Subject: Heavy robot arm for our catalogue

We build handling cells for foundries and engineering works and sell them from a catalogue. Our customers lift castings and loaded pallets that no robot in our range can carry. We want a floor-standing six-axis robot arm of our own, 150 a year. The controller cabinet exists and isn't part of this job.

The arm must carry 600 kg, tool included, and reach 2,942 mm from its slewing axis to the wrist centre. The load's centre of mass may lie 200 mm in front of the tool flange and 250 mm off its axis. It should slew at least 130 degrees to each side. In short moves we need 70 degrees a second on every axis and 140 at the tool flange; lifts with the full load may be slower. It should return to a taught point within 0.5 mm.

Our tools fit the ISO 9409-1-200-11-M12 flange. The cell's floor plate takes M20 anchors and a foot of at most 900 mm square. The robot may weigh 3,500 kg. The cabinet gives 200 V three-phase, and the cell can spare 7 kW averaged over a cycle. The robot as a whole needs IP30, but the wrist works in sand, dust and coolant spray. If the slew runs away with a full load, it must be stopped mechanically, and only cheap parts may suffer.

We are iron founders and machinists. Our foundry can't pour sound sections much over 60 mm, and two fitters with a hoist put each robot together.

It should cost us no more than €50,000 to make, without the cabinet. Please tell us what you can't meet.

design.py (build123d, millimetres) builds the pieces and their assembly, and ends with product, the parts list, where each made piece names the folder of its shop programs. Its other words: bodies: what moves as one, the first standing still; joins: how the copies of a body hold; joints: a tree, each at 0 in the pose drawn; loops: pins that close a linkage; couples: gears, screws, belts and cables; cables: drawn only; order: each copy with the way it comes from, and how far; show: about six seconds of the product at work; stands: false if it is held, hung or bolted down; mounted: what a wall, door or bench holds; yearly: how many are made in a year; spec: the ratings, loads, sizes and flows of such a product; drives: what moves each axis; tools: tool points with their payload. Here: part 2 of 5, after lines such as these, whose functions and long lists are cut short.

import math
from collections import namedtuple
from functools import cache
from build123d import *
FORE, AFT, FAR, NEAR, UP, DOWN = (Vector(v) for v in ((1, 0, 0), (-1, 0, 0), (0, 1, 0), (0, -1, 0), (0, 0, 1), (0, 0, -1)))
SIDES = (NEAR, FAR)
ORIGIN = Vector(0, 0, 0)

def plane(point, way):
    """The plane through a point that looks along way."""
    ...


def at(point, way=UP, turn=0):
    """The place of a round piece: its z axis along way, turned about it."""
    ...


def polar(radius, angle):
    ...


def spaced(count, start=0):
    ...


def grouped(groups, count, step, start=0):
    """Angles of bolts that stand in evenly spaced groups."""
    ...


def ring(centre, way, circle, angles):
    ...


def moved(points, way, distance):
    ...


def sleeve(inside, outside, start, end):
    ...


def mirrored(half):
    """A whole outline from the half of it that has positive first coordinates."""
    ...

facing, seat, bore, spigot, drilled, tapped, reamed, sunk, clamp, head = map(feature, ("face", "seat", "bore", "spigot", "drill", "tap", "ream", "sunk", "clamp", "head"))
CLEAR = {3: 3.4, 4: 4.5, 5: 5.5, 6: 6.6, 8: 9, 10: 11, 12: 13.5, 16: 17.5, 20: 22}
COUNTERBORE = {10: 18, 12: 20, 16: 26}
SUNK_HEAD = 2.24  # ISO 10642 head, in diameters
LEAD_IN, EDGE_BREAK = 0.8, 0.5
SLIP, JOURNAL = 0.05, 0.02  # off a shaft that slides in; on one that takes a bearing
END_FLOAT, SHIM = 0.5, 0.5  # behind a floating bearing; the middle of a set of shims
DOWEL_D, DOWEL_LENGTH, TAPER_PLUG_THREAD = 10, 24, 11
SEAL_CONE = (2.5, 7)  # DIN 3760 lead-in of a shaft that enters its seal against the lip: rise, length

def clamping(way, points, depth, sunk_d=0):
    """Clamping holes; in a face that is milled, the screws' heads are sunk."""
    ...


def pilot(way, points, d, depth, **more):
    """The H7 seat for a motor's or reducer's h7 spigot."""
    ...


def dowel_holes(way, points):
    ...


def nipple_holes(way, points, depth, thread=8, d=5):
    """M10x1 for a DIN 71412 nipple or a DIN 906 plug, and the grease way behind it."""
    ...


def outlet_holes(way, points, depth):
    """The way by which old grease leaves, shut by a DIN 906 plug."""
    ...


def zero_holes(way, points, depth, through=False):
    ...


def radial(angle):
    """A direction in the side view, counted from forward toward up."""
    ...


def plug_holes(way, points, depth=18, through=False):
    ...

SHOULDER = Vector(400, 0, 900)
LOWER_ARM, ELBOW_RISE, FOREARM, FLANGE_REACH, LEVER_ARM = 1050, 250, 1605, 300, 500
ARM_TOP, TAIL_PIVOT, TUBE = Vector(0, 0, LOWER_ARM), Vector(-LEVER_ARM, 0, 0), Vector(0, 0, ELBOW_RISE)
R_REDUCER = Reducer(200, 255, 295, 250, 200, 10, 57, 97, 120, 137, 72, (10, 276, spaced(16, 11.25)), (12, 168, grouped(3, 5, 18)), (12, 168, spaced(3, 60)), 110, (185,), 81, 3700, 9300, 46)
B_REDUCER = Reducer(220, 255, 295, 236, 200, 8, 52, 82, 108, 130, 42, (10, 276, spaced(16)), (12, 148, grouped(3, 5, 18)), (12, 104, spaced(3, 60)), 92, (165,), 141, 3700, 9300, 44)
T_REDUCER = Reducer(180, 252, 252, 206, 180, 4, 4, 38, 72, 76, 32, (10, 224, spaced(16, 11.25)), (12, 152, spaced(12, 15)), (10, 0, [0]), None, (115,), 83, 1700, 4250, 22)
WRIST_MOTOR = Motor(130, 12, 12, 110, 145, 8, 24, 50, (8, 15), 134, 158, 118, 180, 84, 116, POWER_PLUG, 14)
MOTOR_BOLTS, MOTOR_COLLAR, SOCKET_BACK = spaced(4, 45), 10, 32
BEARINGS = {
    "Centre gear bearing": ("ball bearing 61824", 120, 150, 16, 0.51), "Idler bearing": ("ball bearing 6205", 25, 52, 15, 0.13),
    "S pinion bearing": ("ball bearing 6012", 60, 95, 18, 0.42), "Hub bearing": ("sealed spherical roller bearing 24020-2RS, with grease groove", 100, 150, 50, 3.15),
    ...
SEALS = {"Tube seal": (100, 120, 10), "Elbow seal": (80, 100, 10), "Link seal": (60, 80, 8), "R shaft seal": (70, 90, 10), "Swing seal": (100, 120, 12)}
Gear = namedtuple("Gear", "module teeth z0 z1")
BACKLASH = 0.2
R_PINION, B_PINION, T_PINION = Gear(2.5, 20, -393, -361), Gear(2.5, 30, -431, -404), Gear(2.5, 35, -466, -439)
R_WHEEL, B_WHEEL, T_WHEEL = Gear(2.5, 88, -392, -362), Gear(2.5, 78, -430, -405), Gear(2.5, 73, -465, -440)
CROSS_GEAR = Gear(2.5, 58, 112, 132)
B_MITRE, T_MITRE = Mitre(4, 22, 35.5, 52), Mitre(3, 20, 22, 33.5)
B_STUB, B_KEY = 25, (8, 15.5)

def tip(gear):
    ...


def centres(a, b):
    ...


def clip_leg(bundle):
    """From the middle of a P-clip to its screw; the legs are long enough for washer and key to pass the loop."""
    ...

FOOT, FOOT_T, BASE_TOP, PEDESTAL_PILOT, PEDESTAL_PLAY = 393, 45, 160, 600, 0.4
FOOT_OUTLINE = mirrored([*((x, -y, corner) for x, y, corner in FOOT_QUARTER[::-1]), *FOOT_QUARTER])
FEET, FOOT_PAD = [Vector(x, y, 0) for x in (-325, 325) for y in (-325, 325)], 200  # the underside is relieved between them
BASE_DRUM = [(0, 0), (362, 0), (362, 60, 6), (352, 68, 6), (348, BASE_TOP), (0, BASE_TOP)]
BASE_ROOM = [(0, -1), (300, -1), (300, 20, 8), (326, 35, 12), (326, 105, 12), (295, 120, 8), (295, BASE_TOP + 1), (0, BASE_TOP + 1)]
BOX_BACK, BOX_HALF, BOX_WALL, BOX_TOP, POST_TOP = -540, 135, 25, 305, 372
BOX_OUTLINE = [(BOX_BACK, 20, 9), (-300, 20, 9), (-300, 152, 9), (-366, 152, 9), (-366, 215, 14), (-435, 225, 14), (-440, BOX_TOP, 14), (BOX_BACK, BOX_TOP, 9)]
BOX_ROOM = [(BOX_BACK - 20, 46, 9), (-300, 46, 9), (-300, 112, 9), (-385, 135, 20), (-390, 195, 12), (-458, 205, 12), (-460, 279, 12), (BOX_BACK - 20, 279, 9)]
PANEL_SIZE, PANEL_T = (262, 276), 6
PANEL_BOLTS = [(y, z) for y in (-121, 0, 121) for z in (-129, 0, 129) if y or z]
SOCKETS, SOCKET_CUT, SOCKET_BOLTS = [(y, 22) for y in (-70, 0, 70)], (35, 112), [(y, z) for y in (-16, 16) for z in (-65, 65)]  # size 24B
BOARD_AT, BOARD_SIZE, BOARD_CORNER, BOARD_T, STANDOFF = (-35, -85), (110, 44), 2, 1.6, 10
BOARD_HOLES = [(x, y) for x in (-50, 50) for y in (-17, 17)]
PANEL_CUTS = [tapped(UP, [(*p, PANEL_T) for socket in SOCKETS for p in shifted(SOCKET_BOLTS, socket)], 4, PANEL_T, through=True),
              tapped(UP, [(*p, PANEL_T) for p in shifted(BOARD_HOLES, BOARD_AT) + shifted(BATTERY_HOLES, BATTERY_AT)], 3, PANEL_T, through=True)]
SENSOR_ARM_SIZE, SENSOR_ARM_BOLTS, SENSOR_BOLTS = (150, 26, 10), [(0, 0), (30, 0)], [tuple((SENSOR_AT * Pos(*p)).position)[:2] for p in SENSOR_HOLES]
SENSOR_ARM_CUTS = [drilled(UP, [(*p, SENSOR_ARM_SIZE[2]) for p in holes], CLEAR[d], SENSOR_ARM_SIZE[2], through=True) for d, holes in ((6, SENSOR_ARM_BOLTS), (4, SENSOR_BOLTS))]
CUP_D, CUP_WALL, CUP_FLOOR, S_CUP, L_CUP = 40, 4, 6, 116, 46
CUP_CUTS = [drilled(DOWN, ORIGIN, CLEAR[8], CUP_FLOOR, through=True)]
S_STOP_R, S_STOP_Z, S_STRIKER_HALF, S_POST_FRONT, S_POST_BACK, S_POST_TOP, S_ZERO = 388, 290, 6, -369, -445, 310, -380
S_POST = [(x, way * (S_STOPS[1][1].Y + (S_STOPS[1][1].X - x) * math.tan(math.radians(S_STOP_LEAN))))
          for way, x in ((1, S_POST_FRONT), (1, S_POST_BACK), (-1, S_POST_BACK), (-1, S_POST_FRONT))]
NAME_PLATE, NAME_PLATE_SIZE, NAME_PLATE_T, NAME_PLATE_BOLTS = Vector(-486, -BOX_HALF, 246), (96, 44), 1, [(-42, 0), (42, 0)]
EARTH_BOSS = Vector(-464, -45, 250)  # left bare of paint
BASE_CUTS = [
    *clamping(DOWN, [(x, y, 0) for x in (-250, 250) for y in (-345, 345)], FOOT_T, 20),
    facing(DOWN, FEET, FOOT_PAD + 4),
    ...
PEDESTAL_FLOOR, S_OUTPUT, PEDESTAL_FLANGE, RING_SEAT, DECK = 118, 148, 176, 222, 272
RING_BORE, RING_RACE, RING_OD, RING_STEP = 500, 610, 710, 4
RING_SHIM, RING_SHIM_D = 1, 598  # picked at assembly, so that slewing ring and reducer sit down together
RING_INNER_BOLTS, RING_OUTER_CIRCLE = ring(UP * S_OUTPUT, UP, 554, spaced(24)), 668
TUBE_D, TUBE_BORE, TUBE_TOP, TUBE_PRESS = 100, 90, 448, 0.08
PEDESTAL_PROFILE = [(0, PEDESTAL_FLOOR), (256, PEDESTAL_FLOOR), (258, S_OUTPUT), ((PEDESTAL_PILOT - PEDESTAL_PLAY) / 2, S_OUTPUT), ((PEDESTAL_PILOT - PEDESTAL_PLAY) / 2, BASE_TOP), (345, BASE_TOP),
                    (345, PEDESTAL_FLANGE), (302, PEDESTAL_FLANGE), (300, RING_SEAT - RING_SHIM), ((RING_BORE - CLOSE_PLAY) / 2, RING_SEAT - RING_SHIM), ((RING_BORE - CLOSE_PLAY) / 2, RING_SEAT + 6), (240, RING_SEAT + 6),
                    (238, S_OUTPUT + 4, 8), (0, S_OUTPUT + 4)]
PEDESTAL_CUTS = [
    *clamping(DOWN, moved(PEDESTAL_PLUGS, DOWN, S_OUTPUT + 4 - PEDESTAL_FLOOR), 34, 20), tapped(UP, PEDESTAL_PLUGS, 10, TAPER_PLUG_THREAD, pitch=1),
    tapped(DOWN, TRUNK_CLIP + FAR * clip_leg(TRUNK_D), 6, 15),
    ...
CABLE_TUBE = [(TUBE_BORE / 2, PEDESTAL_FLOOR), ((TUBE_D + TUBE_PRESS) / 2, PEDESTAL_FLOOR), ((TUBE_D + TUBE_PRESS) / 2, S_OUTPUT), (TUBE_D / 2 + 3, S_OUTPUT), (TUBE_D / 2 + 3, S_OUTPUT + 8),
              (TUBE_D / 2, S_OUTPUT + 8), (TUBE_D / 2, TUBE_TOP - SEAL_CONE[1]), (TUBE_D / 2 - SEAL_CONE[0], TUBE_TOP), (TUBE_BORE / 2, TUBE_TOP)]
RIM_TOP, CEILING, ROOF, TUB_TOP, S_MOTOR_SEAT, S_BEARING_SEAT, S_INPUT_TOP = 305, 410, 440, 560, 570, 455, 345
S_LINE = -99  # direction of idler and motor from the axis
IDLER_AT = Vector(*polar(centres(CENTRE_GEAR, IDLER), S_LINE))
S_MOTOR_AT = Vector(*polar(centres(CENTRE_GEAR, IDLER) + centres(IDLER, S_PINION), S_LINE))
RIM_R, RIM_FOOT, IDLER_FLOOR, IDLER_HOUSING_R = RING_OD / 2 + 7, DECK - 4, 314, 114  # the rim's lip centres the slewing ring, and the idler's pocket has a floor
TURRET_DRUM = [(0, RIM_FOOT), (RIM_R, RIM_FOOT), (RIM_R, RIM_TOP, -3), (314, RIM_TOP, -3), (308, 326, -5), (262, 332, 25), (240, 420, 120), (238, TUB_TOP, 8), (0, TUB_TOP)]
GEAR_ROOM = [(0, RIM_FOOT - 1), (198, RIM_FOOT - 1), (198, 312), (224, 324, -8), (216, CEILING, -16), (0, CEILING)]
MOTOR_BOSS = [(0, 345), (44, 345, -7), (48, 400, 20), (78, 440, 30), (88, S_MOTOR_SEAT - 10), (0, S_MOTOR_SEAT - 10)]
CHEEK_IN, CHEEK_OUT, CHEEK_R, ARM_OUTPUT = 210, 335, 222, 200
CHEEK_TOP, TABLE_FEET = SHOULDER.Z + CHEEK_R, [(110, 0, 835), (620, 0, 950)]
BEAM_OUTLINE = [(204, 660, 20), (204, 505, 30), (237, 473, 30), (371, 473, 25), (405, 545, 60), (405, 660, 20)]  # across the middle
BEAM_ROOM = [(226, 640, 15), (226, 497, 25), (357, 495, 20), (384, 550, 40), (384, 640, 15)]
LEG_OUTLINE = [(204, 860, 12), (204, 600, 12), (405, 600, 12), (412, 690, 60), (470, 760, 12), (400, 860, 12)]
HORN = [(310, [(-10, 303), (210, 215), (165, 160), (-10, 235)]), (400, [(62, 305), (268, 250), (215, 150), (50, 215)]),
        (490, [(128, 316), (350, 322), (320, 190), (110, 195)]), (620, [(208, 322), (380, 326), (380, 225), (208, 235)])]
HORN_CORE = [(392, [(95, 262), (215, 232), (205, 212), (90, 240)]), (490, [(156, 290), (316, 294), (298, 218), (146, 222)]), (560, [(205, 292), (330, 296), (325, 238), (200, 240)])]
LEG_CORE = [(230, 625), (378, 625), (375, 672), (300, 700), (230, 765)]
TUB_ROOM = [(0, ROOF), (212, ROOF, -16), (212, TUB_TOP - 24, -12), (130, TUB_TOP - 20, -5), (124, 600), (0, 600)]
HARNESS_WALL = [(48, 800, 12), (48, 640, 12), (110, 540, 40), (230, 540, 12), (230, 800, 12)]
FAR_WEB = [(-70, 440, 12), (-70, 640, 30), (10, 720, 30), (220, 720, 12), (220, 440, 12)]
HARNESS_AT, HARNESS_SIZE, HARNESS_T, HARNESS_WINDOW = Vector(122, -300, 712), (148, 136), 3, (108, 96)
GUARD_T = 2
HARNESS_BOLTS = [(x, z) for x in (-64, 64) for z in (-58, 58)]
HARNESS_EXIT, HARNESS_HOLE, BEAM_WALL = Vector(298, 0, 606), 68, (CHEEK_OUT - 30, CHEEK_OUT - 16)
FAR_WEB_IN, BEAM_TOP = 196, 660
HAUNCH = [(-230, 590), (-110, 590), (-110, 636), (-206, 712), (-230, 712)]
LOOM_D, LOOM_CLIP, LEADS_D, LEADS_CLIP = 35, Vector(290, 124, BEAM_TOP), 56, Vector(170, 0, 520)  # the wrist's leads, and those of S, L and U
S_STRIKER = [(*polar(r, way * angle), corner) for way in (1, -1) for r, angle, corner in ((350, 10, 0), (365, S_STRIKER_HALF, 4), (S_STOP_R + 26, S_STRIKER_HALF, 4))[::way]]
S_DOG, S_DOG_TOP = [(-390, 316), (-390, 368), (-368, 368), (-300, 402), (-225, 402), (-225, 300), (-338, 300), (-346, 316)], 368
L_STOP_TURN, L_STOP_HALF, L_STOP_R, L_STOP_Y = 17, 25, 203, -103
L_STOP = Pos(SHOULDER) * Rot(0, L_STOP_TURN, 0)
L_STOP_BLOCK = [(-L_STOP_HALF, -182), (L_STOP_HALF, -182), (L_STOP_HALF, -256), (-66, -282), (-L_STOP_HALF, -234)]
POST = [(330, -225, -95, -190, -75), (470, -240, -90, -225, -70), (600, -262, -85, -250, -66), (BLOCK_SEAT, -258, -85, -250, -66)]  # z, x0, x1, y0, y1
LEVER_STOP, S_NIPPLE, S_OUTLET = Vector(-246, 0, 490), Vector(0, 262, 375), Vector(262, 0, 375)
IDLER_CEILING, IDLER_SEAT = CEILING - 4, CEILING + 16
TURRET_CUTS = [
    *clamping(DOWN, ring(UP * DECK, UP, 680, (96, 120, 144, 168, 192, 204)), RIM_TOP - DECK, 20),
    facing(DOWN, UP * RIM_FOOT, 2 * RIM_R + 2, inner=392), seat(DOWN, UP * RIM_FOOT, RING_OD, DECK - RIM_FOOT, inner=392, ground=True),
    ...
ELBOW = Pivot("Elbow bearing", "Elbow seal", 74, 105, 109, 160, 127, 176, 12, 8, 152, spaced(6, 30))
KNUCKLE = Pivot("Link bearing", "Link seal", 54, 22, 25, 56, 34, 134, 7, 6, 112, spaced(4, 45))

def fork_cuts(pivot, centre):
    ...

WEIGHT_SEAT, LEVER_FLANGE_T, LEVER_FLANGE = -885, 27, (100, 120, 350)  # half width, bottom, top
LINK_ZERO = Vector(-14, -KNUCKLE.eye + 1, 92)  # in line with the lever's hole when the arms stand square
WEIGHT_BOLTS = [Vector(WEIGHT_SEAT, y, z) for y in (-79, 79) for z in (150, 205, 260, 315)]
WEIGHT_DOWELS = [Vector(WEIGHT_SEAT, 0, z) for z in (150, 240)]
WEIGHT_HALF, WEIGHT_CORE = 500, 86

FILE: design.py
WEIGHT_SECTIONS = [  # outlines at even steps from the middle to the end
    [(-1376, 340), (-1256, 518), (-1130, 520), (-918, 408), (-924, 198), (-1180, 188), (-1362, 170)],
    [(-1366, 335), (-1257, 518), (-1126, 519), (-918, 407), (-925, 204), (-1165, 186), (-1350, 160)],
    [(-1346, 322), (-1262, 516), (-1120, 515), (-921, 401), (-926, 220), (-1130, 186), (-1326, 144)],
    [(-1312, 308), (-1268, 513), (-1135, 515), (-927, 392), (-927, 252), (-1108, 200), (-1293, 149)],
    [(-1270, 290), (-1283, 506), (-1228, 515), (-944, 375), (-930, 282), (-1103, 218), (-1254, 161)]]
WEIGHT_MIDDLE = [(-1380, 168, 30), (-1380, 348, 15), (-1256, 531, 20), (-1130, 533, 20), (-908, 418, 15), (-912, 116, 12), (-962, 122, 20), (-1050, 188, 40), (-1180, 180, 40)]
# A lobe on each side, so that the posts on the connector box pass between them as S turns with the arm raised
WEIGHT_LOBE, WEIGHT_LOBES = [(-1130, 204), (-1013, 132, 20), (-944, 126, 12), (-924, 168, 12), (-940, 250), (-1130, 230)], (274, 330)
WEIGHT_EXTRA = Vector(-1167, 0, 361)  # middle of the tapped holes for added weights
WEIGHT_PLUGS = [(side, p) for side in SIDES for p in moved(ring(WEIGHT_EXTRA, NEAR, 166, spaced(3, 28)), side, WEIGHT_HALF)]
# The foundry pours walls to 60. One stout core on two long prints leaves a room, which is cleaned and filled through their mouths in the underside
WEIGHT_WALL, BALLAST_DENSITY = 58, 6.0  # kg a litre: three grades of steel shot, vibrated, weighed in and bound in epoxy resin
WEIGHT_ROOM = [
    [(-1325, 325), (-1230, 470), (-1140, 470), (-965, 380), (-965, 240), (-1180, 240), (-1320, 225)],
    [(-1290, 315), (-1222, 457), (-1135, 457), (-980, 368), (-982, 265), (-1145, 244), (-1280, 214)],
    [(-1232, 302), (-1226, 458), (-1188, 456), (-992, 352), (-988, 312), (-1120, 266), (-1224, 228)]]
WEIGHT_MOUTH, WEIGHT_MOUTHS, MOUTH_FILLED_TO = (-1250, -1160), (130, 330), 190
WEIGHT_NICHE, WEIGHT_NICHES = [(-1225, 130), (-1225, 191), (-1100, 191), (-1100, 130)], (392, 446)  # square seats for the clamping screws
WEIGHT_CUTS = [
    *clamping(FORE, [(WEIGHT_NICHE[0][0], side * y, 177) for side in (-1, 1) for y in (407, 431)], 70),
    facing(FORE, (WEIGHT_SEAT, 0, 245), (212, 254)), tapped(FORE, WEIGHT_BOLTS, 20, 40), dowel_holes(FORE, WEIGHT_DOWELS),
    *(plug_holes(side, p) for side, p in WEIGHT_PLUGS), *(tapped(side, moved(ring(WEIGHT_EXTRA, NEAR, 166, spaced(3, 88)), side, WEIGHT_HALF), 16, 35) for side in SIDES)]

LINK_EYE, LINK_DEPTH = 64, 110
LINK_OUTLINE = [(0, 0, 6), (0, LOWER_ARM, 6), (-52, LOWER_ARM + 30, 6), (-LINK_DEPTH, LOWER_ARM - 70, 160), (-LINK_DEPTH, 70, 160), (-52, -30, 6)]
LINK_CUTS = [*clamping(NEAR, [(-LINK_DEPTH / 2, 1 - KNUCKLE.eye, z) for z in (120, LOWER_ARM - 120)], 2 * KNUCKLE.eye - 2),
             seat(NEAR, [NEAR * KNUCKLE.eye, ARM_TOP + NEAR * KNUCKLE.eye], KNUCKLE.middle, 2 * KNUCKLE.eye, through=True), zero_holes(NEAR, LINK_ZERO, 16),
             *(facing(side, [side * KNUCKLE.eye, ARM_TOP + side * KNUCKLE.eye], 2 * LINK_EYE - 4, inner=40) for side in SIDES)]

# ---------------------------------------------------------------- upper arm: lengths count from the elbow

CASING_BACK, CASING_FRONT, FOREARM_JOINT, FOREARM_FRONT, CASE_BACK = -340, 265, 735, 1235, -490
CASING_TUBE = [(0, CASING_BACK), (142, CASING_BACK), (142, -318, 4), (122, -318, 4), (122, -190, 20), (106, -160, 20), (106, CASING_FRONT), (0, CASING_FRONT)]
CASING_BORE = [(0, -300), (100, -300, 15), (100, -200, 20), (86, -170, 20), (86, 215, 15), (62, 232, 5), (62, CASING_FRONT + 1), (0, CASING_FRONT + 1)]
CASING_BELLY = [(-300, 136, 9), (-300, -22, 9), (-88, -22, 20), (0, -60, 9), (85, -12, 30), (175, 60, 30), (226, 136, 9)]
CASING_ROOM = [(-286, 230, 15), (-286, 86, 15), (-382, 82, 15), (-382, 0, 15), (-280, 0, 9), (-280, -45, 9), (-100, -45, 9), (-78, 75, 30), (76, 75, 30), (84, 16, 12), (160, 80, 30), (205, 150, 30), (205, 230, 15)]
TAIL_ROWS = [(-420, -52, 100, 55), (-360, -34, 103, 76), (-290, -22, 104, 100)]  # x, z0, z1, half width
TAIL_OUTLINE = [(-520, 60, 6), (-415, 102, 30), (-385, 100, 6), (-385, -42, 6), (-490, -66, 6)]
GUSSET = [(-408, 98, 6), (-292, 98, 6), (-292, 240, 6), (-318, 236, 6)]
TAIL_EXIT, TAIL_HOLE, STOP_BOSS, NOSE_STOP = Vector(-360, 0, 42), 52, Vector(-62, 0, 103), Vector(243, 0, 112)
TAIL_GROMMET = TAIL_EXIT + NEAR * 52
TAIL_CLIP, TAIL_CLIP_ANGLE = Vector(-440, -82, 54), 68
TAIL_CLIP_WAY = radial(TAIL_CLIP_ANGLE)
# Twelve M16 on hardened washers and milled seats keep each joint of the forearm shut to 37 kN m; U's peak torque puts 21 on the first
TUBE_BOLT, TUBE_BOLTS, TUBE_CIRCLE, TUBE_FLANGE, TUBE_PILOT, TUBE_BORE_R, TUBE_WAIST_R = 16, grouped(4, 3, 19, 45), 172, 36, 140, 62, 54
CASE_BOLTS, CASE_DOWELS = (20, 45, 135, 160, 255, 285), (0, 180)
CASE_CIRCLE = 260


def on_tube(x):
    return TUBE + FORE * x


def tube_front_cuts(mouth, way):
    """The front end of a length of forearm: recess, bolt circle and dowel."""
    return [facing(way, mouth, 214, inner=120), seat(way, mouth, TUBE_PILOT, 8, inner=120), tapped(way, ring(mouth, way, TUBE_CIRCLE, TUBE_BOLTS), TUBE_BOLT, 30),
            dowel_holes(way, ring(mouth, way, TUBE_CIRCLE, [90]))]


def tube_back_cuts(z):
    return [spigot(DOWN, UP * (z - 6), TUBE_PILOT - 2 * SLIP, 6, inner=214), drilled(DOWN, ring(UP * z, UP, TUBE_CIRCLE, TUBE_BOLTS), CLEAR[TUBE_BOLT], TUBE_FLANGE, through=True),
            dowel_holes(DOWN, ring(UP * z, UP, TUBE_CIRCLE, [90]))]


CASING_CUTS = [
    *clamping(AFT, ring(on_tube(CASING_BACK), FORE, 262, (33, 65, 115, 147)), 22, 18),
    *(cut for side in SIDES for cut in clamping(side, [(2, side.Y * 105, 112), (-200, side.Y * 105, 150)], 60)),
    facing(AFT, on_tube(CASING_BACK), 286, inner=100), seat(AFT, on_tube(CASING_BACK), BEARINGS["R wheel bearing"][2], 20, inner=80),
    seat(AFT, on_tube(CASING_BACK + 20), SEALS["R shaft seal"][1], 20, through=True),
    tapped(AFT, ring(on_tube(CASING_BACK), FORE, CASE_CIRCLE, CASE_BOLTS), 10, 22, through=True), dowel_holes(AFT, ring(on_tube(CASING_BACK), FORE, CASE_CIRCLE, CASE_DOWELS)),
    *tube_front_cuts(on_tube(CASING_FRONT), FORE),
    *(cut for side in SIDES for cut in (facing(side, side * ELBOW.eye, 100, inner=60), seat(side, side * ELBOW.eye, ELBOW.middle, 55, through=True, ground=True))),
    tapped(NEAR, TAIL_CLIP + TAIL_CLIP_WAY * clip_leg(LOOM_D), 6, 15),
    *fork_cuts(KNUCKLE, TAIL_PIVOT), tapped(DOWN, NOSE_STOP, 8, 16), tapped(UP, [(x, y, 380) for x in (-5, 148) for y in (-35, 35)], 8, 15)]

# The gear case, forearm and their drive lie along z, with x across the arm and y up
MOTOR_OFFSET, MOTOR_LINES = centres(R_PINION, R_WHEEL), {"R": 90, "B": -24, "T": 204}
MOTOR_CENTRES = {axis: Vector(*polar(MOTOR_OFFSET, line), CASE_BACK) for axis, line in MOTOR_LINES.items()}
CASE_OUTLINE = mirrored([(55, -143), (192, -126), (192, 26), (140, 62), (108, 108), (75, 150), (73, 228), (30, 242)])
CASE_NOSE = mirrored([(45, -141), (118, -88), (146, -10), (136, 52), (110, 98), (84, 120), (58, 136), (22, 145)])
CASE_SHOULDER, CASE_FLOOR, CASE_ROOM_R = -380, -470, 117
END_CAP_BOLTS = ring(UP * CASE_BACK, UP, 74, spaced(4, 45))
CASE_NIPPLE, CASE_OUTLET = Vector(-82, 165, -428), Vector(198, MOTOR_CENTRES["B"].Y, -428)  # grease crosses all three meshes
CASE_WEB, WEB_BORE, R_BEARING_AT = (-420, -398), 202, -412  # a web carries the R pinion behind its teeth
R_WEB = Vector(MOTOR_CENTRES["R"].X, MOTOR_CENTRES["R"].Y, CASE_WEB[0])
GEAR_CASE_CUTS = [
    facing(UP, UP * CASING_BACK, 304, inner=225), dowel_holes(UP, ring(UP * CASING_BACK, UP, CASE_CIRCLE, CASE_DOWELS)),
    facing(DOWN, (0, 50, CASE_BACK), (388, 390)), seat(DOWN, UP * CASE_BACK, BEARINGS["End bearing"][2], CASE_FLOOR - CASE_BACK + 2, through=True),
    seat(DOWN, list(MOTOR_CENTRES.values()), WRIST_MOTOR.pilot, CASE_FLOOR - CASE_BACK, through=True),
    tapped(DOWN, [p for c in MOTOR_CENTRES.values() for p in ring(c, UP, WRIST_MOTOR.circle, MOTOR_BOLTS)], 8, 23), tapped(DOWN, END_CAP_BOLTS, 6, 14),
    *(drilled(way, ring(UP * z, UP, CASE_CIRCLE, CASE_BOLTS), CLEAR[10], 76) for way, z in ((DOWN, CASE_BACK), (UP, CASING_BACK))),
    bore(UP, UP * CASE_WEB[1], WEB_BORE, CASE_WEB[1] - CASE_WEB[0], through=True), seat(DOWN, R_WEB, BEARINGS["R pinion bearing"][2], CASE_WEB[1] - CASE_WEB[0], through=True),
    *nipple_holes(AFT, CASE_NIPPLE, 52), plug_holes(FORE, CASE_OUTLET, 20, True)]
END_CAP = [(0, CASE_BACK - 8), (46, CASE_BACK - 8), (46, CASE_BACK), (27.45, CASE_BACK), (27.45, CASE_BACK + 9 - SHIM), (24, CASE_BACK + 9 - SHIM), (24, CASE_BACK), (0, CASE_BACK)]
END_CAP_CUTS = [drilled(DOWN, moved(END_CAP_BOLTS, DOWN, 8), CLEAR[6], 8, through=True)]

EXTENSION_PROFILE = [(TUBE_WAIST_R, CASING_FRONT - 6), (TUBE_PILOT / 2 - SLIP, CASING_FRONT - 6), (TUBE_PILOT / 2 - SLIP, CASING_FRONT), (106, CASING_FRONT), (99, 668), (103, 674), (102, FOREARM_JOINT),
                     (TUBE_BORE_R, FOREARM_JOINT), (TUBE_BORE_R, 695, 10), (86, 660, 20), (89, 480, 30), (TUBE_WAIST_R, 420, 30)]
FLARE_R = R_REDUCER.flange / 2
FOREARM_PROFILE = [(TUBE_WAIST_R, FOREARM_JOINT - 6), (TUBE_PILOT / 2 - SLIP, FOREARM_JOINT - 6), (TUBE_PILOT / 2 - SLIP, FOREARM_JOINT), (101, FOREARM_JOINT), (91, 1135, 70), (FLARE_R, 1189, 20), (FLARE_R, FOREARM_FRONT),
                   (108, FOREARM_FRONT), (108, 1190, 8), (80, 1184), (38, 1184), (38, 1166), (70, 1166, 8), (78, 1120, 20), (83, 945, 30), (TUBE_WAIST_R, 888, 30)]
POCKET_FLOOR, POCKET_LENGTH, POCKET_HALF, POCKET_CORNER = 66, 104, 50, 8
FOREARM_PADS, R_NIPPLE, R_OUTLET = (955, 1060), Vector(0, FLARE_R, 1203), Vector(0, -FLARE_R, 1203)
EXTENSION_CUTS = [*tube_back_cuts(CASING_FRONT), *tube_front_cuts(UP * FOREARM_JOINT, UP)]
FOREARM_CUTS = [
    *tube_back_cuts(FOREARM_JOINT), facing(UP, UP * FOREARM_FRONT, R_REDUCER.flange + 2, inner=210),
    pilot(UP, UP * FOREARM_FRONT, R_REDUCER.pilot, R_REDUCER.case_end - R_REDUCER.flange_to + 1, inner=210),
    seat(UP, UP * 1184, SEALS["R shaft seal"][1], 12, inner=72), tapped(UP, ring(UP * FOREARM_FRONT, UP, *R_REDUCER.case_bolts[1:]), 10, 24),
    tapped(FAR, [(x, 100, z) for z in FOREARM_PADS for x in (-18, 18)], 8, 10), *nipple_holes(FAR, R_NIPPLE, 42), *nipple_holes(NEAR, R_OUTLET, 42, TAPER_PLUG_THREAD),
    zero_holes(FORE, [(FLARE_R, 0, z) for z in (1204, 1224)], 12)]  # these hold the gauge whose pin drops into the wrist
R_OUTPUT = FOREARM_FRONT + R_REDUCER.flange_to

# Drive shafts have a hobbed spline at each end. The rear one is set in its wheel with medium retaining compound, which a puller parts cold; the front one floats in its hub,
# whose mouth is a funnel. At peak torque, on half of their teeth, the flanks bear 4 (R), 7 (B) and 18 MPa (T, which is induction-hardened in front).
# Both tubes are honed H8 cylinder tube, packed with grease for the steadies that run in them
Shaft = namedtuple("Shaft", "d bore z0 z1 spline_length")
R_SHAFT, B_SHAFT, T_SHAFT = Shaft(50, 40, -377, 1216, 32), Shaft(35, 25, -419, 1501, 25), Shaft(20, 0, -470, 1536, 30)
SPLINE_MODULE, SPLINE_PLAY, SPLINE_NECK, NECK_FILLET, FUNNEL = 1, 0.04, 12, 3, 2  # the hob runs out in the neck
R_SHAFT_RING, R_INPUT_BACK = 172, 185  # behind the R reducer's output face: where an O-ring in its input seals the shaft, and where the input ends


def splines(shaft):
    """The teeth of both ends."""
    return [Gear(SPLINE_MODULE, shaft.d // SPLINE_MODULE - 2, z, z + shaft.spline_length) for z in (shaft.z0, shaft.z1 - shaft.spline_length)]


def hub_r(shaft):
    """The radius of a hub's bore before it is broached."""
    return shaft.d / 2 - 1.5 * SPLINE_MODULE


def shaft_necks(shaft):
    """The radius of the two necks, and where their floors start."""
    back, front = splines(shaft)
    return shaft.d / 2 - 2.3 * SPLINE_MODULE, (back.z1, front.z0 - SPLINE_NECK)


R_WHEEL_PROFILE = [(25, -302), (35 - SEAL_CONE[0], -302), (35, -302 - SEAL_CONE[1]), (35, CASING_BACK), (39, CASING_BACK), (39, R_WHEEL.z1), (tip(R_WHEEL), R_WHEEL.z1), (tip(R_WHEEL), R_WHEEL.z0), (34, R_WHEEL.z0), (34, -380),
                   (30.5, -380), (30.5, -378), (hub_r(R_SHAFT), -378), (hub_r(R_SHAFT), -345), (25, -345)]
B_WHEEL_PROFILE = [(17.5, -380), (22.5, -380), (22.5, R_WHEEL.z0), (25.5, R_WHEEL.z0), (25.5, B_WHEEL.z1), (tip(B_WHEEL), B_WHEEL.z1), (tip(B_WHEEL), B_WHEEL.z0), (23.5, B_WHEEL.z0), (23.5, -421),
                   (21, -421), (21, -419), (hub_r(B_SHAFT), -419), (hub_r(B_SHAFT), -394), (17.5, -394)]
T_WHEEL_PROFILE = [(10, -421), (15, -421), (15, B_WHEEL.z0), (17, B_WHEEL.z0), (17, T_WHEEL.z1), (tip(T_WHEEL), T_WHEEL.z1), (tip(T_WHEEL), T_WHEEL.z0), (18, T_WHEEL.z0), (18, -468),
                   (15, -468), (15, CASE_BACK + 9), (hub_r(T_SHAFT), CASE_BACK + 9), (hub_r(T_SHAFT), T_WHEEL.z1), (10, T_WHEEL.z1)]
PINION_HUBS, PINION_BACK = {R_PINION: 19.5, B_PINION: 21, T_PINION: 21}, CASE_BACK + MOTOR_COLLAR
STEADY_LENGTH, STEADY_PLAY, STEADY_NOSE, GLUE_GAP, SHAFT_FLOAT = 30, 0.1, (1.2, 4), 0.04, 1


def pinion_profile(gear):
    r, hub = WRIST_MOTOR.shaft / 2, PINION_HUBS[gear]
    _, bore_d, _, width, _ = BEARINGS["R pinion bearing"]
    journal, start, end = (bore_d + JOURNAL) / 2, R_BEARING_AT - 1, R_BEARING_AT + width
    neck = [(hub, start - 2), (journal, start), (journal, end), (21.5, end), (21.5, gear.z0)] if gear is R_PINION else [(hub, gear.z0)]
    return [(r, PINION_BACK), (hub, PINION_BACK), *neck, (tip(gear), gear.z0), (tip(gear), gear.z1), (r, gear.z1)]


def pinion_cuts(gear):
    return [tapped(AFT, (-PINION_HUBS[gear], 0, PINION_BACK + 7), 6, 10, through=True)]


def shaft_socket(shaft, datum):
    """How far behind a datum the hole for a shaft's front end starts and ends."""
    start = datum - shaft.z1 - SHAFT_FLOAT
    return start, start + shaft.spline_length


def steady_profile(shaft, tube):
    inside, outside = (shaft.d - SLIP + GLUE_GAP) / 2, (tube.bore - STEADY_PLAY) / 2
    rise, length = STEADY_NOSE
    return [(inside, 0), (outside - rise, 0), (outside, length), (outside, STEADY_LENGTH - length), (outside - rise, STEADY_LENGTH), (inside, STEADY_LENGTH)]


# ---------------------------------------------------------------- wrist: sizes count from the wrist centre

WRIST_BACK, HEAD_R, HEAD_NEAR, HEAD_FAR, HEAD_ROOM, NECK_SHOULDER = R_OUTPUT - FOREARM, 87, 58, 66, 62, 67
# The B driving mitre is locked by a nut in a back-to-back pair of bearings, and the T driving mitre runs in it on two needle bearings, between a thrust washer
# and a snap ring. That washer, a shim under the bearings and one behind each other mitre are picked at assembly, to set the mounting distances.
# A second shim, behind the bearings, is picked by depth gauge so that the sleeve stands 0.02 to 0.05 proud of the flange
_, NECK_JOURNAL, NECK_BORE, NECK_WIDTH, _ = BEARINGS["Neck bearing"]
NECK_BEARINGS = [NECK_SHOULDER + SHIM + k * NECK_WIDTH for k in range(3)]  # where they start, meet and end
NECK_NUT, NEEDLES, MITRE_WEB, MITRE_TAIL, SNAP_RING = (70, 13, 1.5), (37, 70), (93, 96), 26, (25.2, 29.2, 1.2)  # nut: outside, width, pitch
NECK_THREAD_END, SNAP_RING_AT = NECK_BEARINGS[2] + NECK_NUT[1] + 2, MITRE_WEB[1] + 0.05
MITRE_HUB, B_ZERO_R, T_ZERO_R, ROLL_ZERO = 18, B_REDUCER.case_bolts[1] / 2, 137, Vector(-242, 108, 0)
HEAD_OUTLET, R_VENT = FORE * HEAD_R, ring(FORE * WRIST_BACK, AFT, *R_REDUCER.vents[1:])[0]
ROLL_DRAIN = Vector(0, R_VENT.Y, R_VENT.Z).normalized()
ROLL_OUTLET = FORE * (WRIST_BACK + 12) + ROLL_DRAIN * 108
WRIST_FLANGE = [(0, WRIST_BACK - 4), (108, WRIST_BACK - 4), (108, -226, 8), (92, -218, 5), (82, -198, 10), (50, -180, 5), (0, -180)]
CARTRIDGE_PILOT, CARTRIDGE_FROM, CARTRIDGE_TO, CARTRIDGE_CIRCLE, CARTRIDGE_BOLTS = 68, 50, 100, 85, spaced(8, 22.5)
CROSS_DROP = centres(CROSS_GEAR, CROSS_GEAR)
CROSS_AXES = [ORIGIN, DOWN * CROSS_DROP]


def cartridge_cuts(centre):
    mouth = centre + FAR * HEAD_FAR
    return [seat(FAR, mouth, CARTRIDGE_PILOT, HEAD_FAR - CARTRIDGE_FROM, through=True),
            tapped(FAR, ring(mouth, FAR, CARTRIDGE_CIRCLE, CARTRIDGE_BOLTS), 6, HEAD_FAR - CARTRIDGE_FROM + 3)]


WRIST_CUTS = [
    facing(AFT, FORE * (WRIST_BACK - 4), 218, inner=60), pilot(AFT, FORE * (WRIST_BACK - 4), R_REDUCER.out, 4, inner=60), seat(AFT, FORE * WRIST_BACK, NECK_BORE, -WRIST_BACK - NECK_SHOULDER, inner=60),
    tapped(AFT, ring(FORE * WRIST_BACK, AFT, *R_REDUCER.out_bolts[1:]), 12, 24),
    facing(NEAR, NEAR * HEAD_NEAR, 176, inner=112), pilot(NEAR, NEAR * HEAD_NEAR, 2 * HEAD_ROOM + 4, 6, inner=120),
    tapped(NEAR, ring(NEAR * HEAD_NEAR, NEAR, *B_REDUCER.out_bolts[1:]), 12, 21),
    facing(FAR, FAR * HEAD_FAR, 176, inner=56), *cartridge_cuts(ORIGIN), zero_holes(FAR, ROLL_ZERO, 12), zero_holes(NEAR, (-B_ZERO_R, -56, 0), 9),
    drilled(AFT, R_VENT, 12, 18), *outlet_holes(ROLL_DRAIN, ROLL_OUTLET, 24), *outlet_holes(FORE, HEAD_OUTLET, HEAD_R - HEAD_ROOM + 1)]
NECK_SLEEVE = sleeve(72, NECK_BORE - 2 * SLIP, WRIST_BACK, -NECK_BEARINGS[2] - SHIM)  # the R reducer clamps the outer rings through it

RING_R, RING_IN, ARM_R, ARM_IN, ARM_OUT, COVER_T, BARREL_TOP, T_OUTPUT = B_REDUCER.flange / 2, 62, 92, 70, 146, 8, 178, 278
B_FLOOR, BARREL_END = HEAD_NEAR + B_REDUCER.flange_from, T_OUTPUT - T_REDUCER.flange_to
SWING_WEB = [(-112, -80, 12), (-104, -120, 60), (-92, -205, 12), (92, -205, 12), (104, -120, 60), (112, -80, 12)]
COVER_BOLTS = [*(polar(84, a) for a in (0, 60, 120, 180)), *((x, y - CROSS_DROP) for x, y in (polar(84, a) for a in (180, 240, 300, 360))), (84, -CROSS_DROP / 2), (-84, -CROSS_DROP / 2)]
B_CASE_BOLTS = B_REDUCER.case_bolts[1], [a for a in B_REDUCER.case_bolts[2] if a != 180]  # one gives way to the gauge pin
T_CASE_BOLTS = ring(DOWN * BARREL_END, UP, T_REDUCER.case_bolts[1], [a for a in T_REDUCER.case_bolts[2] if abs(a - 90) > 20])
SWING_NIPPLE, SWING_OUTLET = Vector(54, 0, -CROSS_DROP), Vector(-54, 0, -CROSS_DROP)
SWING_KEEPERS = [Vector(x, CARTRIDGE_TO, z) for x, z in (polar(69, a) for a in (235, 305))]  # washers over the swing bearing's outer ring
SWING_CUTS = [
    *clamping(NEAR, ring(NEAR * B_FLOOR, NEAR, B_REDUCER.case_bolts[1], grouped(1, 5, 45, 101.25)), B_FLOOR - RING_IN, 13),
    facing(NEAR, NEAR * B_FLOOR, B_REDUCER.flange + 2, inner=244), pilot(NEAR, NEAR * B_FLOOR, B_REDUCER.body, B_FLOOR - HEAD_NEAR + 1, through=True),
    tapped(NEAR, ring(NEAR * B_FLOOR, NEAR, *B_CASE_BOLTS), 10, 24),
    facing(FAR, (0, ARM_OUT, -CROSS_DROP / 2), (186, 332)), tapped(FAR, [(x, ARM_OUT, z) for x, z in COVER_BOLTS], 6, 15),
    bore(FAR, moved(CROSS_AXES, FAR, ARM_OUT), 2 * tip(CROSS_GEAR) + 4, ARM_OUT - CROSS_GEAR.z0 + 4, through=True), facing(FAR, (0, CARTRIDGE_TO, -20), 146), tapped(FAR, SWING_KEEPERS, 6, 16),
    zero_holes(NEAR, (-B_ZERO_R, -B_FLOOR, 0), B_FLOOR - RING_IN, True), zero_holes(DOWN, (0, T_ZERO_R, -CROSS_DROP - ARM_R), 8),
    seat(FAR, FAR * CARTRIDGE_TO, BEARINGS["Swing bearing"][2], 13, inner=110), seat(FAR, FAR * (CARTRIDGE_TO - 13), SEALS["Swing seal"][1], CARTRIDGE_TO - 13 - ARM_IN, through=True),
    bore(FAR, CROSS_AXES[1] + FAR * CARTRIDGE_TO, 102, CARTRIDGE_TO - HEAD_FAR, inner=56), *cartridge_cuts(CROSS_AXES[1]),
    facing(DOWN, DOWN * BARREL_END, 254, inner=190), pilot(DOWN, DOWN * BARREL_END, T_REDUCER.pilot, T_REDUCER.case_end - T_REDUCER.flange_to + 1, inner=180), tapped(DOWN, T_CASE_BOLTS, 10, 20),
    *nipple_holes(FORE, SWING_NIPPLE, 20), *nipple_holes(AFT, SWING_OUTLET, 20, TAPER_PLUG_THREAD)]

CAP_FACE, CAP_TOP, CAP_RIM, CAP_HEADS, CAP_NIPPLE = B_REDUCER.flange_to, 157, 96, 94, Vector(-82, 10, 160)
BEND_CAP = [(0, CAP_FACE), (RING_R, CAP_FACE), (RING_R, CAP_RIM), (127, CAP_RIM), (127, 125, 4), (97, CAP_TOP, 6), (0, CAP_TOP)]
BEND_CAP_ROOM = [(0, CAP_FACE - 1), (104, CAP_FACE - 1), (104, 133, 4), (90, CAP_TOP - 11, 8), (0, CAP_TOP - 11)]
BEND_CAP_CUTS = [
    *clamping(DOWN, ring(UP * CAP_FACE, UP, B_REDUCER.case_bolts[1], spaced(4, 11.25)), CAP_RIM - CAP_FACE, 13),
    facing(DOWN, UP * CAP_FACE, B_REDUCER.flange + 2, inner=200), pilot(DOWN, UP * CAP_FACE, B_REDUCER.pilot, B_REDUCER.case_end - CAP_FACE + 1, inner=200),
    bore(UP, ring(UP * CAP_RIM, UP, *B_REDUCER.case_bolts[1:]), 20, CAP_RIM - CAP_HEADS),
    drilled(DOWN, ring(UP * CAP_FACE, UP, *B_REDUCER.case_bolts[1:]), CLEAR[10], CAP_HEADS - CAP_FACE, through=True), *nipple_holes(UP, CAP_NIPPLE, 18)]

CROSS_WIDTH = BEARINGS["Cross bearing"][3]  # the cups stand back to back on a rib, and the spacer is ground to give them their preload
CROSS_GAP, CONE_SETBACK = (CARTRIDGE_FROM + CROSS_WIDTH, CARTRIDGE_TO - CROSS_WIDTH), 0.08
CROSS_SPACER = sleeve(20.1, 26, CROSS_GAP[0] - CONE_SETBACK * CROSS_WIDTH, CROSS_GAP[1] + CONE_SETBACK * CROSS_WIDTH)
CARTRIDGE = [(21, CARTRIDGE_FROM), (CARTRIDGE_PILOT / 2 - 0.02, CARTRIDGE_FROM), (CARTRIDGE_PILOT / 2 - 0.02, HEAD_FAR), (50 - SEAL_CONE[0], HEAD_FAR), (50, HEAD_FAR + SEAL_CONE[1]),
             (50, CARTRIDGE_TO), (21, CARTRIDGE_TO), (21, CROSS_GAP[1]), (18, CROSS_GAP[1]), (18, CROSS_GAP[0]), (21, CROSS_GAP[0])]
CARTRIDGE_CUTS = [drilled(UP, ring(UP * CARTRIDGE_TO, UP, CARTRIDGE_CIRCLE, CARTRIDGE_BOLTS), CLEAR[6], CARTRIDGE_TO - HEAD_FAR, through=True)]
CROSS_D, CROSS_KEY, CROSS_KEYS, CROSS_END = 20, (6, 12.5, 25), (36, 116), CROSS_GEAR.z1 - 1  # key: width, height over the axis, length
KEYS = {"Key": (CROSS_KEY[0], CROSS_KEY[0], CROSS_KEY[2]), "B key": (B_KEY[0], 7, 18)}  # width, height, length
B_KEY_AT, T_KEY_AT = -11, T_OUTPUT - CROSS_DROP - CROSS_KEYS[0]  # on the reducers' inputs
CROSS_SHAFT = [(0, T_MITRE.front - 3), (12, T_MITRE.front - 3), (12, T_MITRE.front), (CROSS_D / 2 - 0.01, T_MITRE.front), (CROSS_D / 2 - 0.01, CROSS_END), (0, CROSS_END)]
CROSS_SHAFT_CUTS = [tapped(UP, UP * CROSS_END, 8, 20)]
CROSS_GEAR_PROFILE = [(CROSS_D / 2, CARTRIDGE_TO), (MITRE_HUB, CARTRIDGE_TO), (MITRE_HUB, CROSS_GEAR.z0), (tip(CROSS_GEAR), CROSS_GEAR.z0), (tip(CROSS_GEAR), CROSS_GEAR.z1), (CROSS_D / 2, CROSS_GEAR.z1)]

FLANGE_D, FLANGE_T, FLANGE_HEADS = 296, FLANGE_REACH - T_OUTPUT, 13
REGISTER_D, REGISTER_T = 250, 8  # ISO 9409-1-200-11-M12: 250 h8 register, 125 H7 recess, 11 threads and one 12 H7 pin hole on the 200 circle
TOOL_FLANGE = [(0, 9), (62.5, 9), (62.5, 0), (REGISTER_D / 2 - 0.02, 0), (REGISTER_D / 2 - 0.02, REGISTER_T), (FLANGE_D / 2, REGISTER_T), (FLANGE_D / 2, FLANGE_T),
               (50 - SLIP, FLANGE_T), (50 - SLIP, FLANGE_T + 4), (0, FLANGE_T + 4)]
FLANGE_BOLTS, FLANGE_DOWEL, FLANGE_OUTLET = ring(ORIGIN, UP, *T_REDUCER.out_bolts[1:]), FORE * T_REDUCER.out_bolts[1] / 2, UP * 9
FLANGE_CUTS = [
    *clamping(DOWN, ring(UP * REGISTER_T, UP, 274, spaced(4, 45)), FLANGE_T - REGISTER_T),
    bore(DOWN, FLANGE_BOLTS, COUNTERBORE[12], FLANGE_HEADS), drilled(DOWN, FLANGE_BOLTS, CLEAR[12], FLANGE_T, through=True),
    tapped(DOWN, ring(ORIGIN, UP, 200, spaced(12)[1:]), 12, FLANGE_T, through=True), reamed(DOWN, FORE * 100, 12, 14),
    dowel_holes(UP, FLANGE_DOWEL + UP * FLANGE_T), zero_holes(DOWN, (0, T_ZERO_R, REGISTER_T), FLANGE_T - REGISTER_T, True),
    tapped(DOWN, FLANGE_OUTLET, 10, FLANGE_T + 4 - FLANGE_OUTLET.Z, through=True, pitch=1)]


# ================================================================ shapes that many pieces use

def rounded(points, on=Plane.XY, radius=0):
    """A closed outline through (x, y) or (x, y, corner radius); a negative radius gives a chamfer."""
    corners = [Vector(p[0], p[1]) for p in points]
    runs = []
    for k, corner in enumerate(corners):
        r = points[k][2] if len(points[k]) > 2 else radius
        back, ahead = corners[k - 1] - corner, corners[(k + 1) % len(corners)] - corner
        half = math.radians(back.get_angle(ahead)) / 2
        setback = min(abs(r) / math.tan(half), 0.48 * back.length, 0.48 * ahead.length)
        back, ahead = back.normalized(), ahead.normalized()
        crown = (back + ahead).normalized() * (setback * (1 - math.sin(half)) / math.cos(half)) if r else ORIGIN
        runs.append((corner + back * setback, corner + crown, corner + ahead * setback, r))
    with BuildSketch(on) as outline:
        with BuildLine():
            for k, (start, crown, end, r) in enumerate(runs):
                Line(runs[k - 1][2], start)
                if r > 0:
                    ThreePointArc(start, crown, end)
                elif r:
                    Line(start, end)
        make_face()
    return outline.sketch


def rectangle(x0, x1, y0, y1):
    return [(x0, y0), (x1, y0), (x1, y1), (x0, y1)]


def prism(sketch, way, length, edge=0):
    """A sketch drawn out, with the edges of both ends rounded."""
    with BuildPart() as body:
        extrude(sketch, length, dir=way)
        if edge:
            ends = body.faces().filter_by(Axis(ORIGIN, way))
            fillet([e for end in ends for e in end.edges()], edge)
    return body.part


def slab(points, y0, y1, edge=0, radius=0):
    """A side outline (x, z), between two planes across the robot."""
    return prism(rounded(points, Plane.XZ.offset(-min(y0, y1)), radius), FAR, abs(y1 - y0), edge)


def block(x0, x1, y0, y1, z0, z1, radius=8, edge=0):
    return prism(rounded(rectangle(x0, x1, y0, y1), Plane.XY.offset(z0), radius), UP, z1 - z0, edge)


def turned(profile, centre=ORIGIN, way=UP):
    """A profile of (radius, height) turned about an axis."""
    axis = plane(centre, way)
    with BuildPart() as body:
        revolve(rounded(profile, Plane(axis.origin, axis.x_dir, -axis.y_dir)), Axis(axis.origin, axis.z_dir))
    return body.part


def drum(centre, way, radius, start, end, edge=0):
    return turned([(0, start), (radius, start, edge), (radius, end, edge), (0, end)], centre, way)


def blend(sections, ruled=False):
    with BuildPart() as body:
        loft(sections, ruled)
    return body.part


def upright(rows, radius, wall=0, ruled=False):
    """A box that flows through rows of (z, x0, x1, y0, y1)."""
    return blend([rounded(rectangle(x0 + wall, x1 - wall, y0 + wall, y1 - wall), Plane.XY.offset(z), radius) for z, x0, x1, y0, y1 in rows], ruled)


def broken(profile, size=EDGE_BREAK):
    """A lathe profile with its square outside corners chamfered."""
    sense = sum(a[0] * b[1] - b[0] * a[1] for a, b in zip(profile, profile[1:] + profile[:1]))
    points = []
    for k, p in enumerate(profile):
        corner = Vector(p)
        back, ahead = Vector(profile[k - 1]) - corner, Vector(profile[(k + 1) % len(profile)]) - corner
        if p[0] > 0 and abs(back.dot(ahead)) < 1e-6 and ahead.cross(back).Z * sense > 0:
            points += [tuple(corner + v.normalized() * size)[:2] for v in (back, ahead)]
        else:
            points.append(p)
    return points

def cutter(cut):
    """The room that a machined feature leaves, its mouth on z = 0."""
    r, bottom = cut.d / 2, -cut.depth - (0.5 if cut.through else 0)
    if cut.kind == "seat":
        mouth = [(r, -LEAD_IN), (r + LEAD_IN, 0), (r + LEAD_IN, 1)]
    elif cut.kind == "sunk":
        rim, r = SUNK_HEAD * r, CLEAR[cut.d] / 2
        mouth = [(r, r - rim), (rim, 0), (rim, 1)]
    elif cut.kind == "spigot":
        return turned([(r - LEAD_IN - 1, 1), (r, -LEAD_IN), (r, 1)])
    elif cut.kind == "groove":
        return turned(sleeve(cut.d, cut.inner + 2, bottom, 0))
    elif cut.kind == "head":  # ends in the drill's point
        return turned([(0, bottom - 0.6 * r), (r, bottom), (r, 1), (0, 1)])
    else:
        mouth = [(r, 1)]
    return turned([(0, bottom), (r, bottom), *mouth, (0, 1)])


def machine(cuts):
    """Takes the bores and holes out of the piece that is being built."""
    tools = [(cutter(cut), cut) for cut in cuts if cut.kind != "face"]
    add([at(p, cut.way) * tool for tool, cut in tools for p in cut.points], mode=Mode.SUBTRACT)


def finished(blank, cuts):
    with BuildPart() as piece:
        add(blank)
        machine(cuts)
    return piece.part


def lathed(profile, cuts=()):
    blank = turned(broken(profile))
    return finished(blank, cuts) if cuts else blank


def flank_point(gear, r, side, backlash):
    """A point on a 20 degree involute, in the gap that follows the tooth on +x."""
    pitch = gear.module * gear.teeth / 2

    def involute(radius):
        angle = math.acos(min(pitch * math.cos(math.radians(20)) / radius, 1))
        return math.degrees(math.tan(angle) - angle)

    return polar(r, 180 / gear.teeth + side * (90 / gear.teeth + math.degrees(backlash / 4 / pitch) + involute(r) - involute(pitch)))


def tooth_gaps(gear, backlash=BACKLASH):
    """What the hob takes away."""
    pitch = gear.module * gear.teeth / 2
    base, root, out = pitch * math.cos(math.radians(20)), pitch - 1.25 * gear.module, tip(gear) + 0.2

    def flank(r, side):
        return flank_point(gear, r, side, backlash)

    foot = max(base, root)
    with BuildSketch(Plane.XY.offset(gear.z0)) as gap:
        with BuildLine():
            for side in (-1, 1):
                ThreePointArc(flank(foot, side), flank((2 * foot + out) / 3, side), flank(out, side))
            Polyline(flank(out, -1), polar(out + 1, 180 / gear.teeth), flank(out, 1))
            Polyline(flank(foot, -1), *([flank(root, -1), flank(root, 1)] if root < foot else []), flank(foot, 1))
        make_face()
    one = prism(gap.sketch, UP, gear.z1 - gear.z0)
    return [Rot(0, 0, a) * one for a in spaced(gear.teeth)]


def keyway(key, z0, z1):
    """DIN 6885 keyway in a hub, on +x."""
    return block(0, key[1] + 0.3, -key[0] / 2, key[0] / 2, z0, z1, 0)


def key_body(key, z, length, depth):
    """A round-ended key along z on +x, or its seat."""
    with BuildSketch(Plane.YZ.offset(key[1] - depth)) as outline:
        with Locations((0, z)):
            SlotOverall(length, key[0], rotation=90)
    return prism(outline.sketch, FORE, depth)


def splined(shaft, z0, z1):
    """The hole that takes a drive shaft's end."""
    with BuildPart() as hole:
        add(drum(ORIGIN, UP, shaft.d / 2, z0, z1))
        add(tooth_gaps(splines(shaft)[0]._replace(z0=z0, z1=z1), 0), mode=Mode.SUBTRACT)
        add(drum(ORIGIN, UP, hub_r(shaft), z0, z1))
    return hole.part


def geared(profile, gear, holes=(), cuts=()):
    with BuildPart() as wheel:
        add(lathed(profile, cuts))
        add([*tooth_gaps(gear), *holes], mode=Mode.SUBTRACT)
    return wheel.part


# ================================================================ base and turret

@cache
def base_casting():
    with BuildPart() as base:
        extrude(rounded(FOOT_OUTLINE), FOOT_T, dir=UP)
        fillet(base.faces().sort_by(Axis.Z)[-1].edges(), 5)
        add(turned(BASE_DRUM))
        add(slab(BOX_OUTLINE, -BOX_HALF, BOX_HALF, 4))
        for side in (-1, 1):
            add(block(-503, -445, side * 113 - 21, side * 113 + 21, BOX_TOP - 15, POST_TOP, 8, 4))  # switch posts
            add(block(-428, -372, side * 113 - 19, side * 113 + 19, 200, 245, 8, 4))
            add(Rot(0, 0, side * 27) * block(335, 398, -28, 28, 84, 150, 8, 5))  # seats for stop blocks
        add(prism(rounded(S_POST, Plane.XY.offset(208), 3), UP, S_POST_TOP - 208))
        add(block(-400, 400, -400, 400, 0, 3) - [drum(foot, UP, FOOT_PAD / 2, 0, 3) for foot in FEET], mode=Mode.SUBTRACT)
        add(turned(BASE_ROOM), mode=Mode.SUBTRACT)
        add(slab(BOX_ROOM, BOX_WALL - BOX_HALF, BOX_HALF - BOX_WALL, 6), mode=Mode.SUBTRACT)
        add(block(-470, -398, -14, 14, 180, S_POST_TOP - 20, 10), mode=Mode.SUBTRACT)  # core of the stop post
        add(drum(EARTH_BOSS, AFT, 10, -12, 0))
    return base.part


def make_base():
    return finished(base_casting(), BASE_CUTS)


@cache
def pedestal_casting():
    return turned(PEDESTAL_PROFILE)


def make_pedestal():
    return finished(pedestal_casting(), PEDESTAL_CUTS)


def make_ring_shim():
    return flat_plate(Circle(RING_SHIM_D / 2), RING_SHIM, [(RING_BORE + 1, [(0, 0)]), (CLEAR[16], [(p.X, p.Y) for p in RING_INNER_BOLTS])])


def cup_profile(length):
    inside = CUP_D / 2 - CUP_WALL
    return [(0, 0), (CUP_D / 2, 0), (CUP_D / 2, length), (inside, length), (inside, CUP_FLOOR), (0, CUP_FLOOR)]


def make_s_stop_cup():
    return lathed(cup_profile(S_CUP), CUP_CUTS)


def make_l_stop_cup():
    return lathed(cup_profile(L_CUP), CUP_CUTS)


def make_cable_tube():
    return lathed(CABLE_TUBE)


def flat_plate(outline, thickness, holes=(), windows=()):
    """A laser-cut plate on z = 0. holes: (diameter, places); windows: outlines."""
    with BuildPart() as plate:
        with BuildSketch():
            add(outline)
            for d, places in holes:
                with Locations(*places):
                    Circle(d / 2, mode=Mode.SUBTRACT)
            for window in windows:
                add(window, mode=Mode.SUBTRACT)
        extrude(amount=thickness, dir=UP)
    return plate.part


def centred(size, centre=(0, 0), radius=4):
    return rounded(rectangle(centre[0] - size[0] / 2, centre[0] + size[0] / 2, centre[1] - size[1] / 2, centre[1] + size[1] / 2), radius=radius)


def connector_plate_blank():
    return flat_plate(centred(PANEL_SIZE, radius=8), PANEL_T, [(CLEAR[6], PANEL_BOLTS)], [centred(SOCKET_CUT, s, 2) for s in SOCKETS])


def make_connector_plate():
    return finished(connector_plate_blank(), PANEL_CUTS)


def make_battery_board():
    return flat_plate(centred(BOARD_SIZE, radius=BOARD_CORNER), BOARD_T, [(3.2, BOARD_HOLES)])


def sensor_arm_blank():
    length, width, thickness = SENSOR_ARM_SIZE
    return flat_plate(centred((length, width), (length / 2 - 12, 0), 6), thickness)


def make_sensor_arm():
    return finished(sensor_arm_blank(), SENSOR_ARM_CUTS)


def make_harness_plate():
    return flat_plate(centred(HARNESS_SIZE, radius=10), HARNESS_T, [(CLEAR[6], HARNESS_BOLTS)], [centred(HARNESS_WINDOW, radius=12)])


def make_name_plate():
    return flat_plate(centred(NAME_PLATE_SIZE, radius=3), NAME_PLATE_T, [(CLEAR[3], NAME_PLATE_BOLTS)])


def make_harness_guard():
    return flat_plate(centred(HARNESS_SIZE, radius=10), GUARD_T, [(CLEAR[6], HARNESS_BOLTS)])


def horn(side, rows=HORN, radius=22):
    """The swept bracket from the turret's rim up to a shoulder leg."""
    return blend([rounded([(x, side * y) for x, y in points], Plane.XY.offset(z), radius) for z, points in rows])


@cache
def turret_casting():
    mx, my = S_MOTOR_AT.X, S_MOTOR_AT.Y
    post = upright(POST, 16, ruled=True)
    tub_room = turned(TUB_ROOM) - post
    post_room = upright([*POST[:2], (578, *POST[2][1:])], 10, 24, True) - drum(ORIGIN, UP, 240, DECK, ROOF) - drum(ORIGIN, UP, RING_OD / 2, DECK, 365)
    with BuildPart() as turret:
        add(turned(TURRET_DRUM))
        # housing of idler and pinion, with the S motor's flange
        add(drum(IDLER_AT, UP, IDLER_HOUSING_R, RIM_TOP - 12, 428, 22))
        add(turned(MOTOR_BOSS, S_MOTOR_AT))
        add(Rot(0, 0, S_LINE) * block(215, 330, -52, 52, 400, 540, 14, 10))
        add(block(mx - 92, mx + 92, my - 92, my + 92, S_MOTOR_SEAT - 24, S_MOTOR_SEAT - 2, 14))
        add(block(mx - 82, mx + 82, my - 78, my + 78, S_MOTOR_SEAT - 2, S_MOTOR_SEAT, 8))
        # balancer post, switch dog and bosses
        add(post)
        add(slab(S_DOG, -24, 24, 3, 5))
        add(prism(rounded(S_STRIKER, Plane.XY.offset(S_STOP_Z - CUP_D / 2)), UP, CUP_D))
        add(L_STOP * slab(L_STOP_BLOCK, L_STOP_Y - CUP_D, L_STOP_Y + CUP_D, 0, 3))
        add(drum(LEVER_STOP, AFT, 28, -22, 0, -2))
        add(drum(S_NIPPLE, FAR, 16, -30, 0, -2))
        add(drum(S_OUTLET, FORE, 20, -30, 0, -2))
        # cross beam and the two shoulders
        add(slab(BEAM_OUTLINE, 4 - CHEEK_OUT, CHEEK_OUT - 4, 10))
        for side in (-1, 1):
            add(horn(side))
            add(slab(LEG_OUTLINE, side * (CHEEK_IN + 8), side * (CHEEK_OUT - 8), 8))
            add(turned([(0, CHEEK_IN), (CHEEK_R, CHEEK_IN, -5), (CHEEK_R, CHEEK_OUT, 10), (0, CHEEK_OUT)], SHOULDER, FAR * side))
            add(slab(HARNESS_WALL, side * 274, side * -HARNESS_AT.Y, 4))
            add(block(60, 200, side * 303 - 27, side * 303 + 27, 792, 877, 12, 6))  # lifting lug
            add(slab([(135, 1078), (260, 1085), (260, 960), (138, 985)], side * (CHEEK_IN + 2), side * 236, 4, 8))  # lug for the gauge pin
            add(slab([(590, 1015), (641, 975), (638, 880), (590, 800)], side * 262, side * 326, 8, 25))
            add(slab([(500, 1075), (511, CHEEK_TOP), (563, CHEEK_TOP), (575, 1052), (535, 1030)], side * (CHEEK_IN + 3), side * 263, 0, 5))  # lifting pad, level with the housing
        add(slab(LEG_OUTLINE, -CHEEK_OUT, 0) & prism(rounded(HAUNCH, Plane.YZ), FORE, SHOULDER.X + CHEEK_R))
        add(slab(FAR_WEB, FAR_WEB_IN, 230, 6))
        # feet on which it lies on the machine table, and a rib under the S motor's flange
        add([drum(foot, FAR, 14, 310, RIM_R, -2) for foot in TABLE_FEET])
        add(block(mx - 8, mx + 8, my - 92, my - 60, 420, S_MOTOR_SEAT - 20, 3))
        # rooms
        add(turned(GEAR_ROOM), mode=Mode.SUBTRACT)
        add(drum(IDLER_AT, UP, 98, IDLER_FLOOR, IDLER_CEILING, -3), mode=Mode.SUBTRACT)
        add(Rot(0, 0, S_LINE) * block(150, IDLER_AT.length - 8, -96, 96, 340, IDLER_CEILING - 1, 8), mode=Mode.SUBTRACT)
        add(turned([(0, 357), (34, 357, -3), (35, 430), (42, 440), (42, S_MOTOR_SEAT + 1), (0, S_MOTOR_SEAT + 1)], S_MOTOR_AT), mode=Mode.SUBTRACT)
        add(drum(ORIGIN, UP, TUBE_D / 2 + 6, CEILING - 1, ROOF + 1), mode=Mode.SUBTRACT)
        add([tub_room, post_room, Rot(0, 0, S_LINE) * block(190, 286, -28, 28, 464, 518, 10)], mode=Mode.SUBTRACT)
        add(block(-60, 196, -150, 150, ROOF + 10, 600, 70), mode=Mode.SUBTRACT)
        add(slab(BEAM_ROOM, -BEAM_WALL[0], BEAM_WALL[0]), mode=Mode.SUBTRACT)
        add(block(150, 240, -90, 90, 505, 632, 10), mode=Mode.SUBTRACT)
        add(block(LEADS_CLIP.X - 12, 215, -50, 14, ROOF - 5, LEADS_CLIP.Z, 6))
        add(drum(HARNESS_EXIT, FAR, HARNESS_HOLE / 2, -CHEEK_OUT, CHEEK_OUT), mode=Mode.SUBTRACT)
        for side in (-1, 1):
            add(slab(rectangle(243, 350, 525, 656), side * BEAM_WALL[1], side * (CHEEK_OUT + 10), 0, 25), mode=Mode.SUBTRACT)
            add(horn(side, HORN_CORE, 10), mode=Mode.SUBTRACT)
            add(slab(LEG_CORE, side * (CHEEK_IN + 33), side * (CHEEK_OUT - 33), 0, 15), mode=Mode.SUBTRACT)
        add(slab(rectangle(88, 174, 672, 752), -310, -260, 0, 18), mode=Mode.SUBTRACT)
        add(slab([(-238, 742), (-180, 742), (-180, 560), (-215, 570)], -270, -92, 0, 14), mode=Mode.SUBTRACT)
        add(slab(rectangle(-156, -60, 600, 722), -226, -92, 0, 14), mode=Mode.SUBTRACT)
    return turret.part


def make_turret():
    return finished(turret_casting(), TURRET_CUTS)
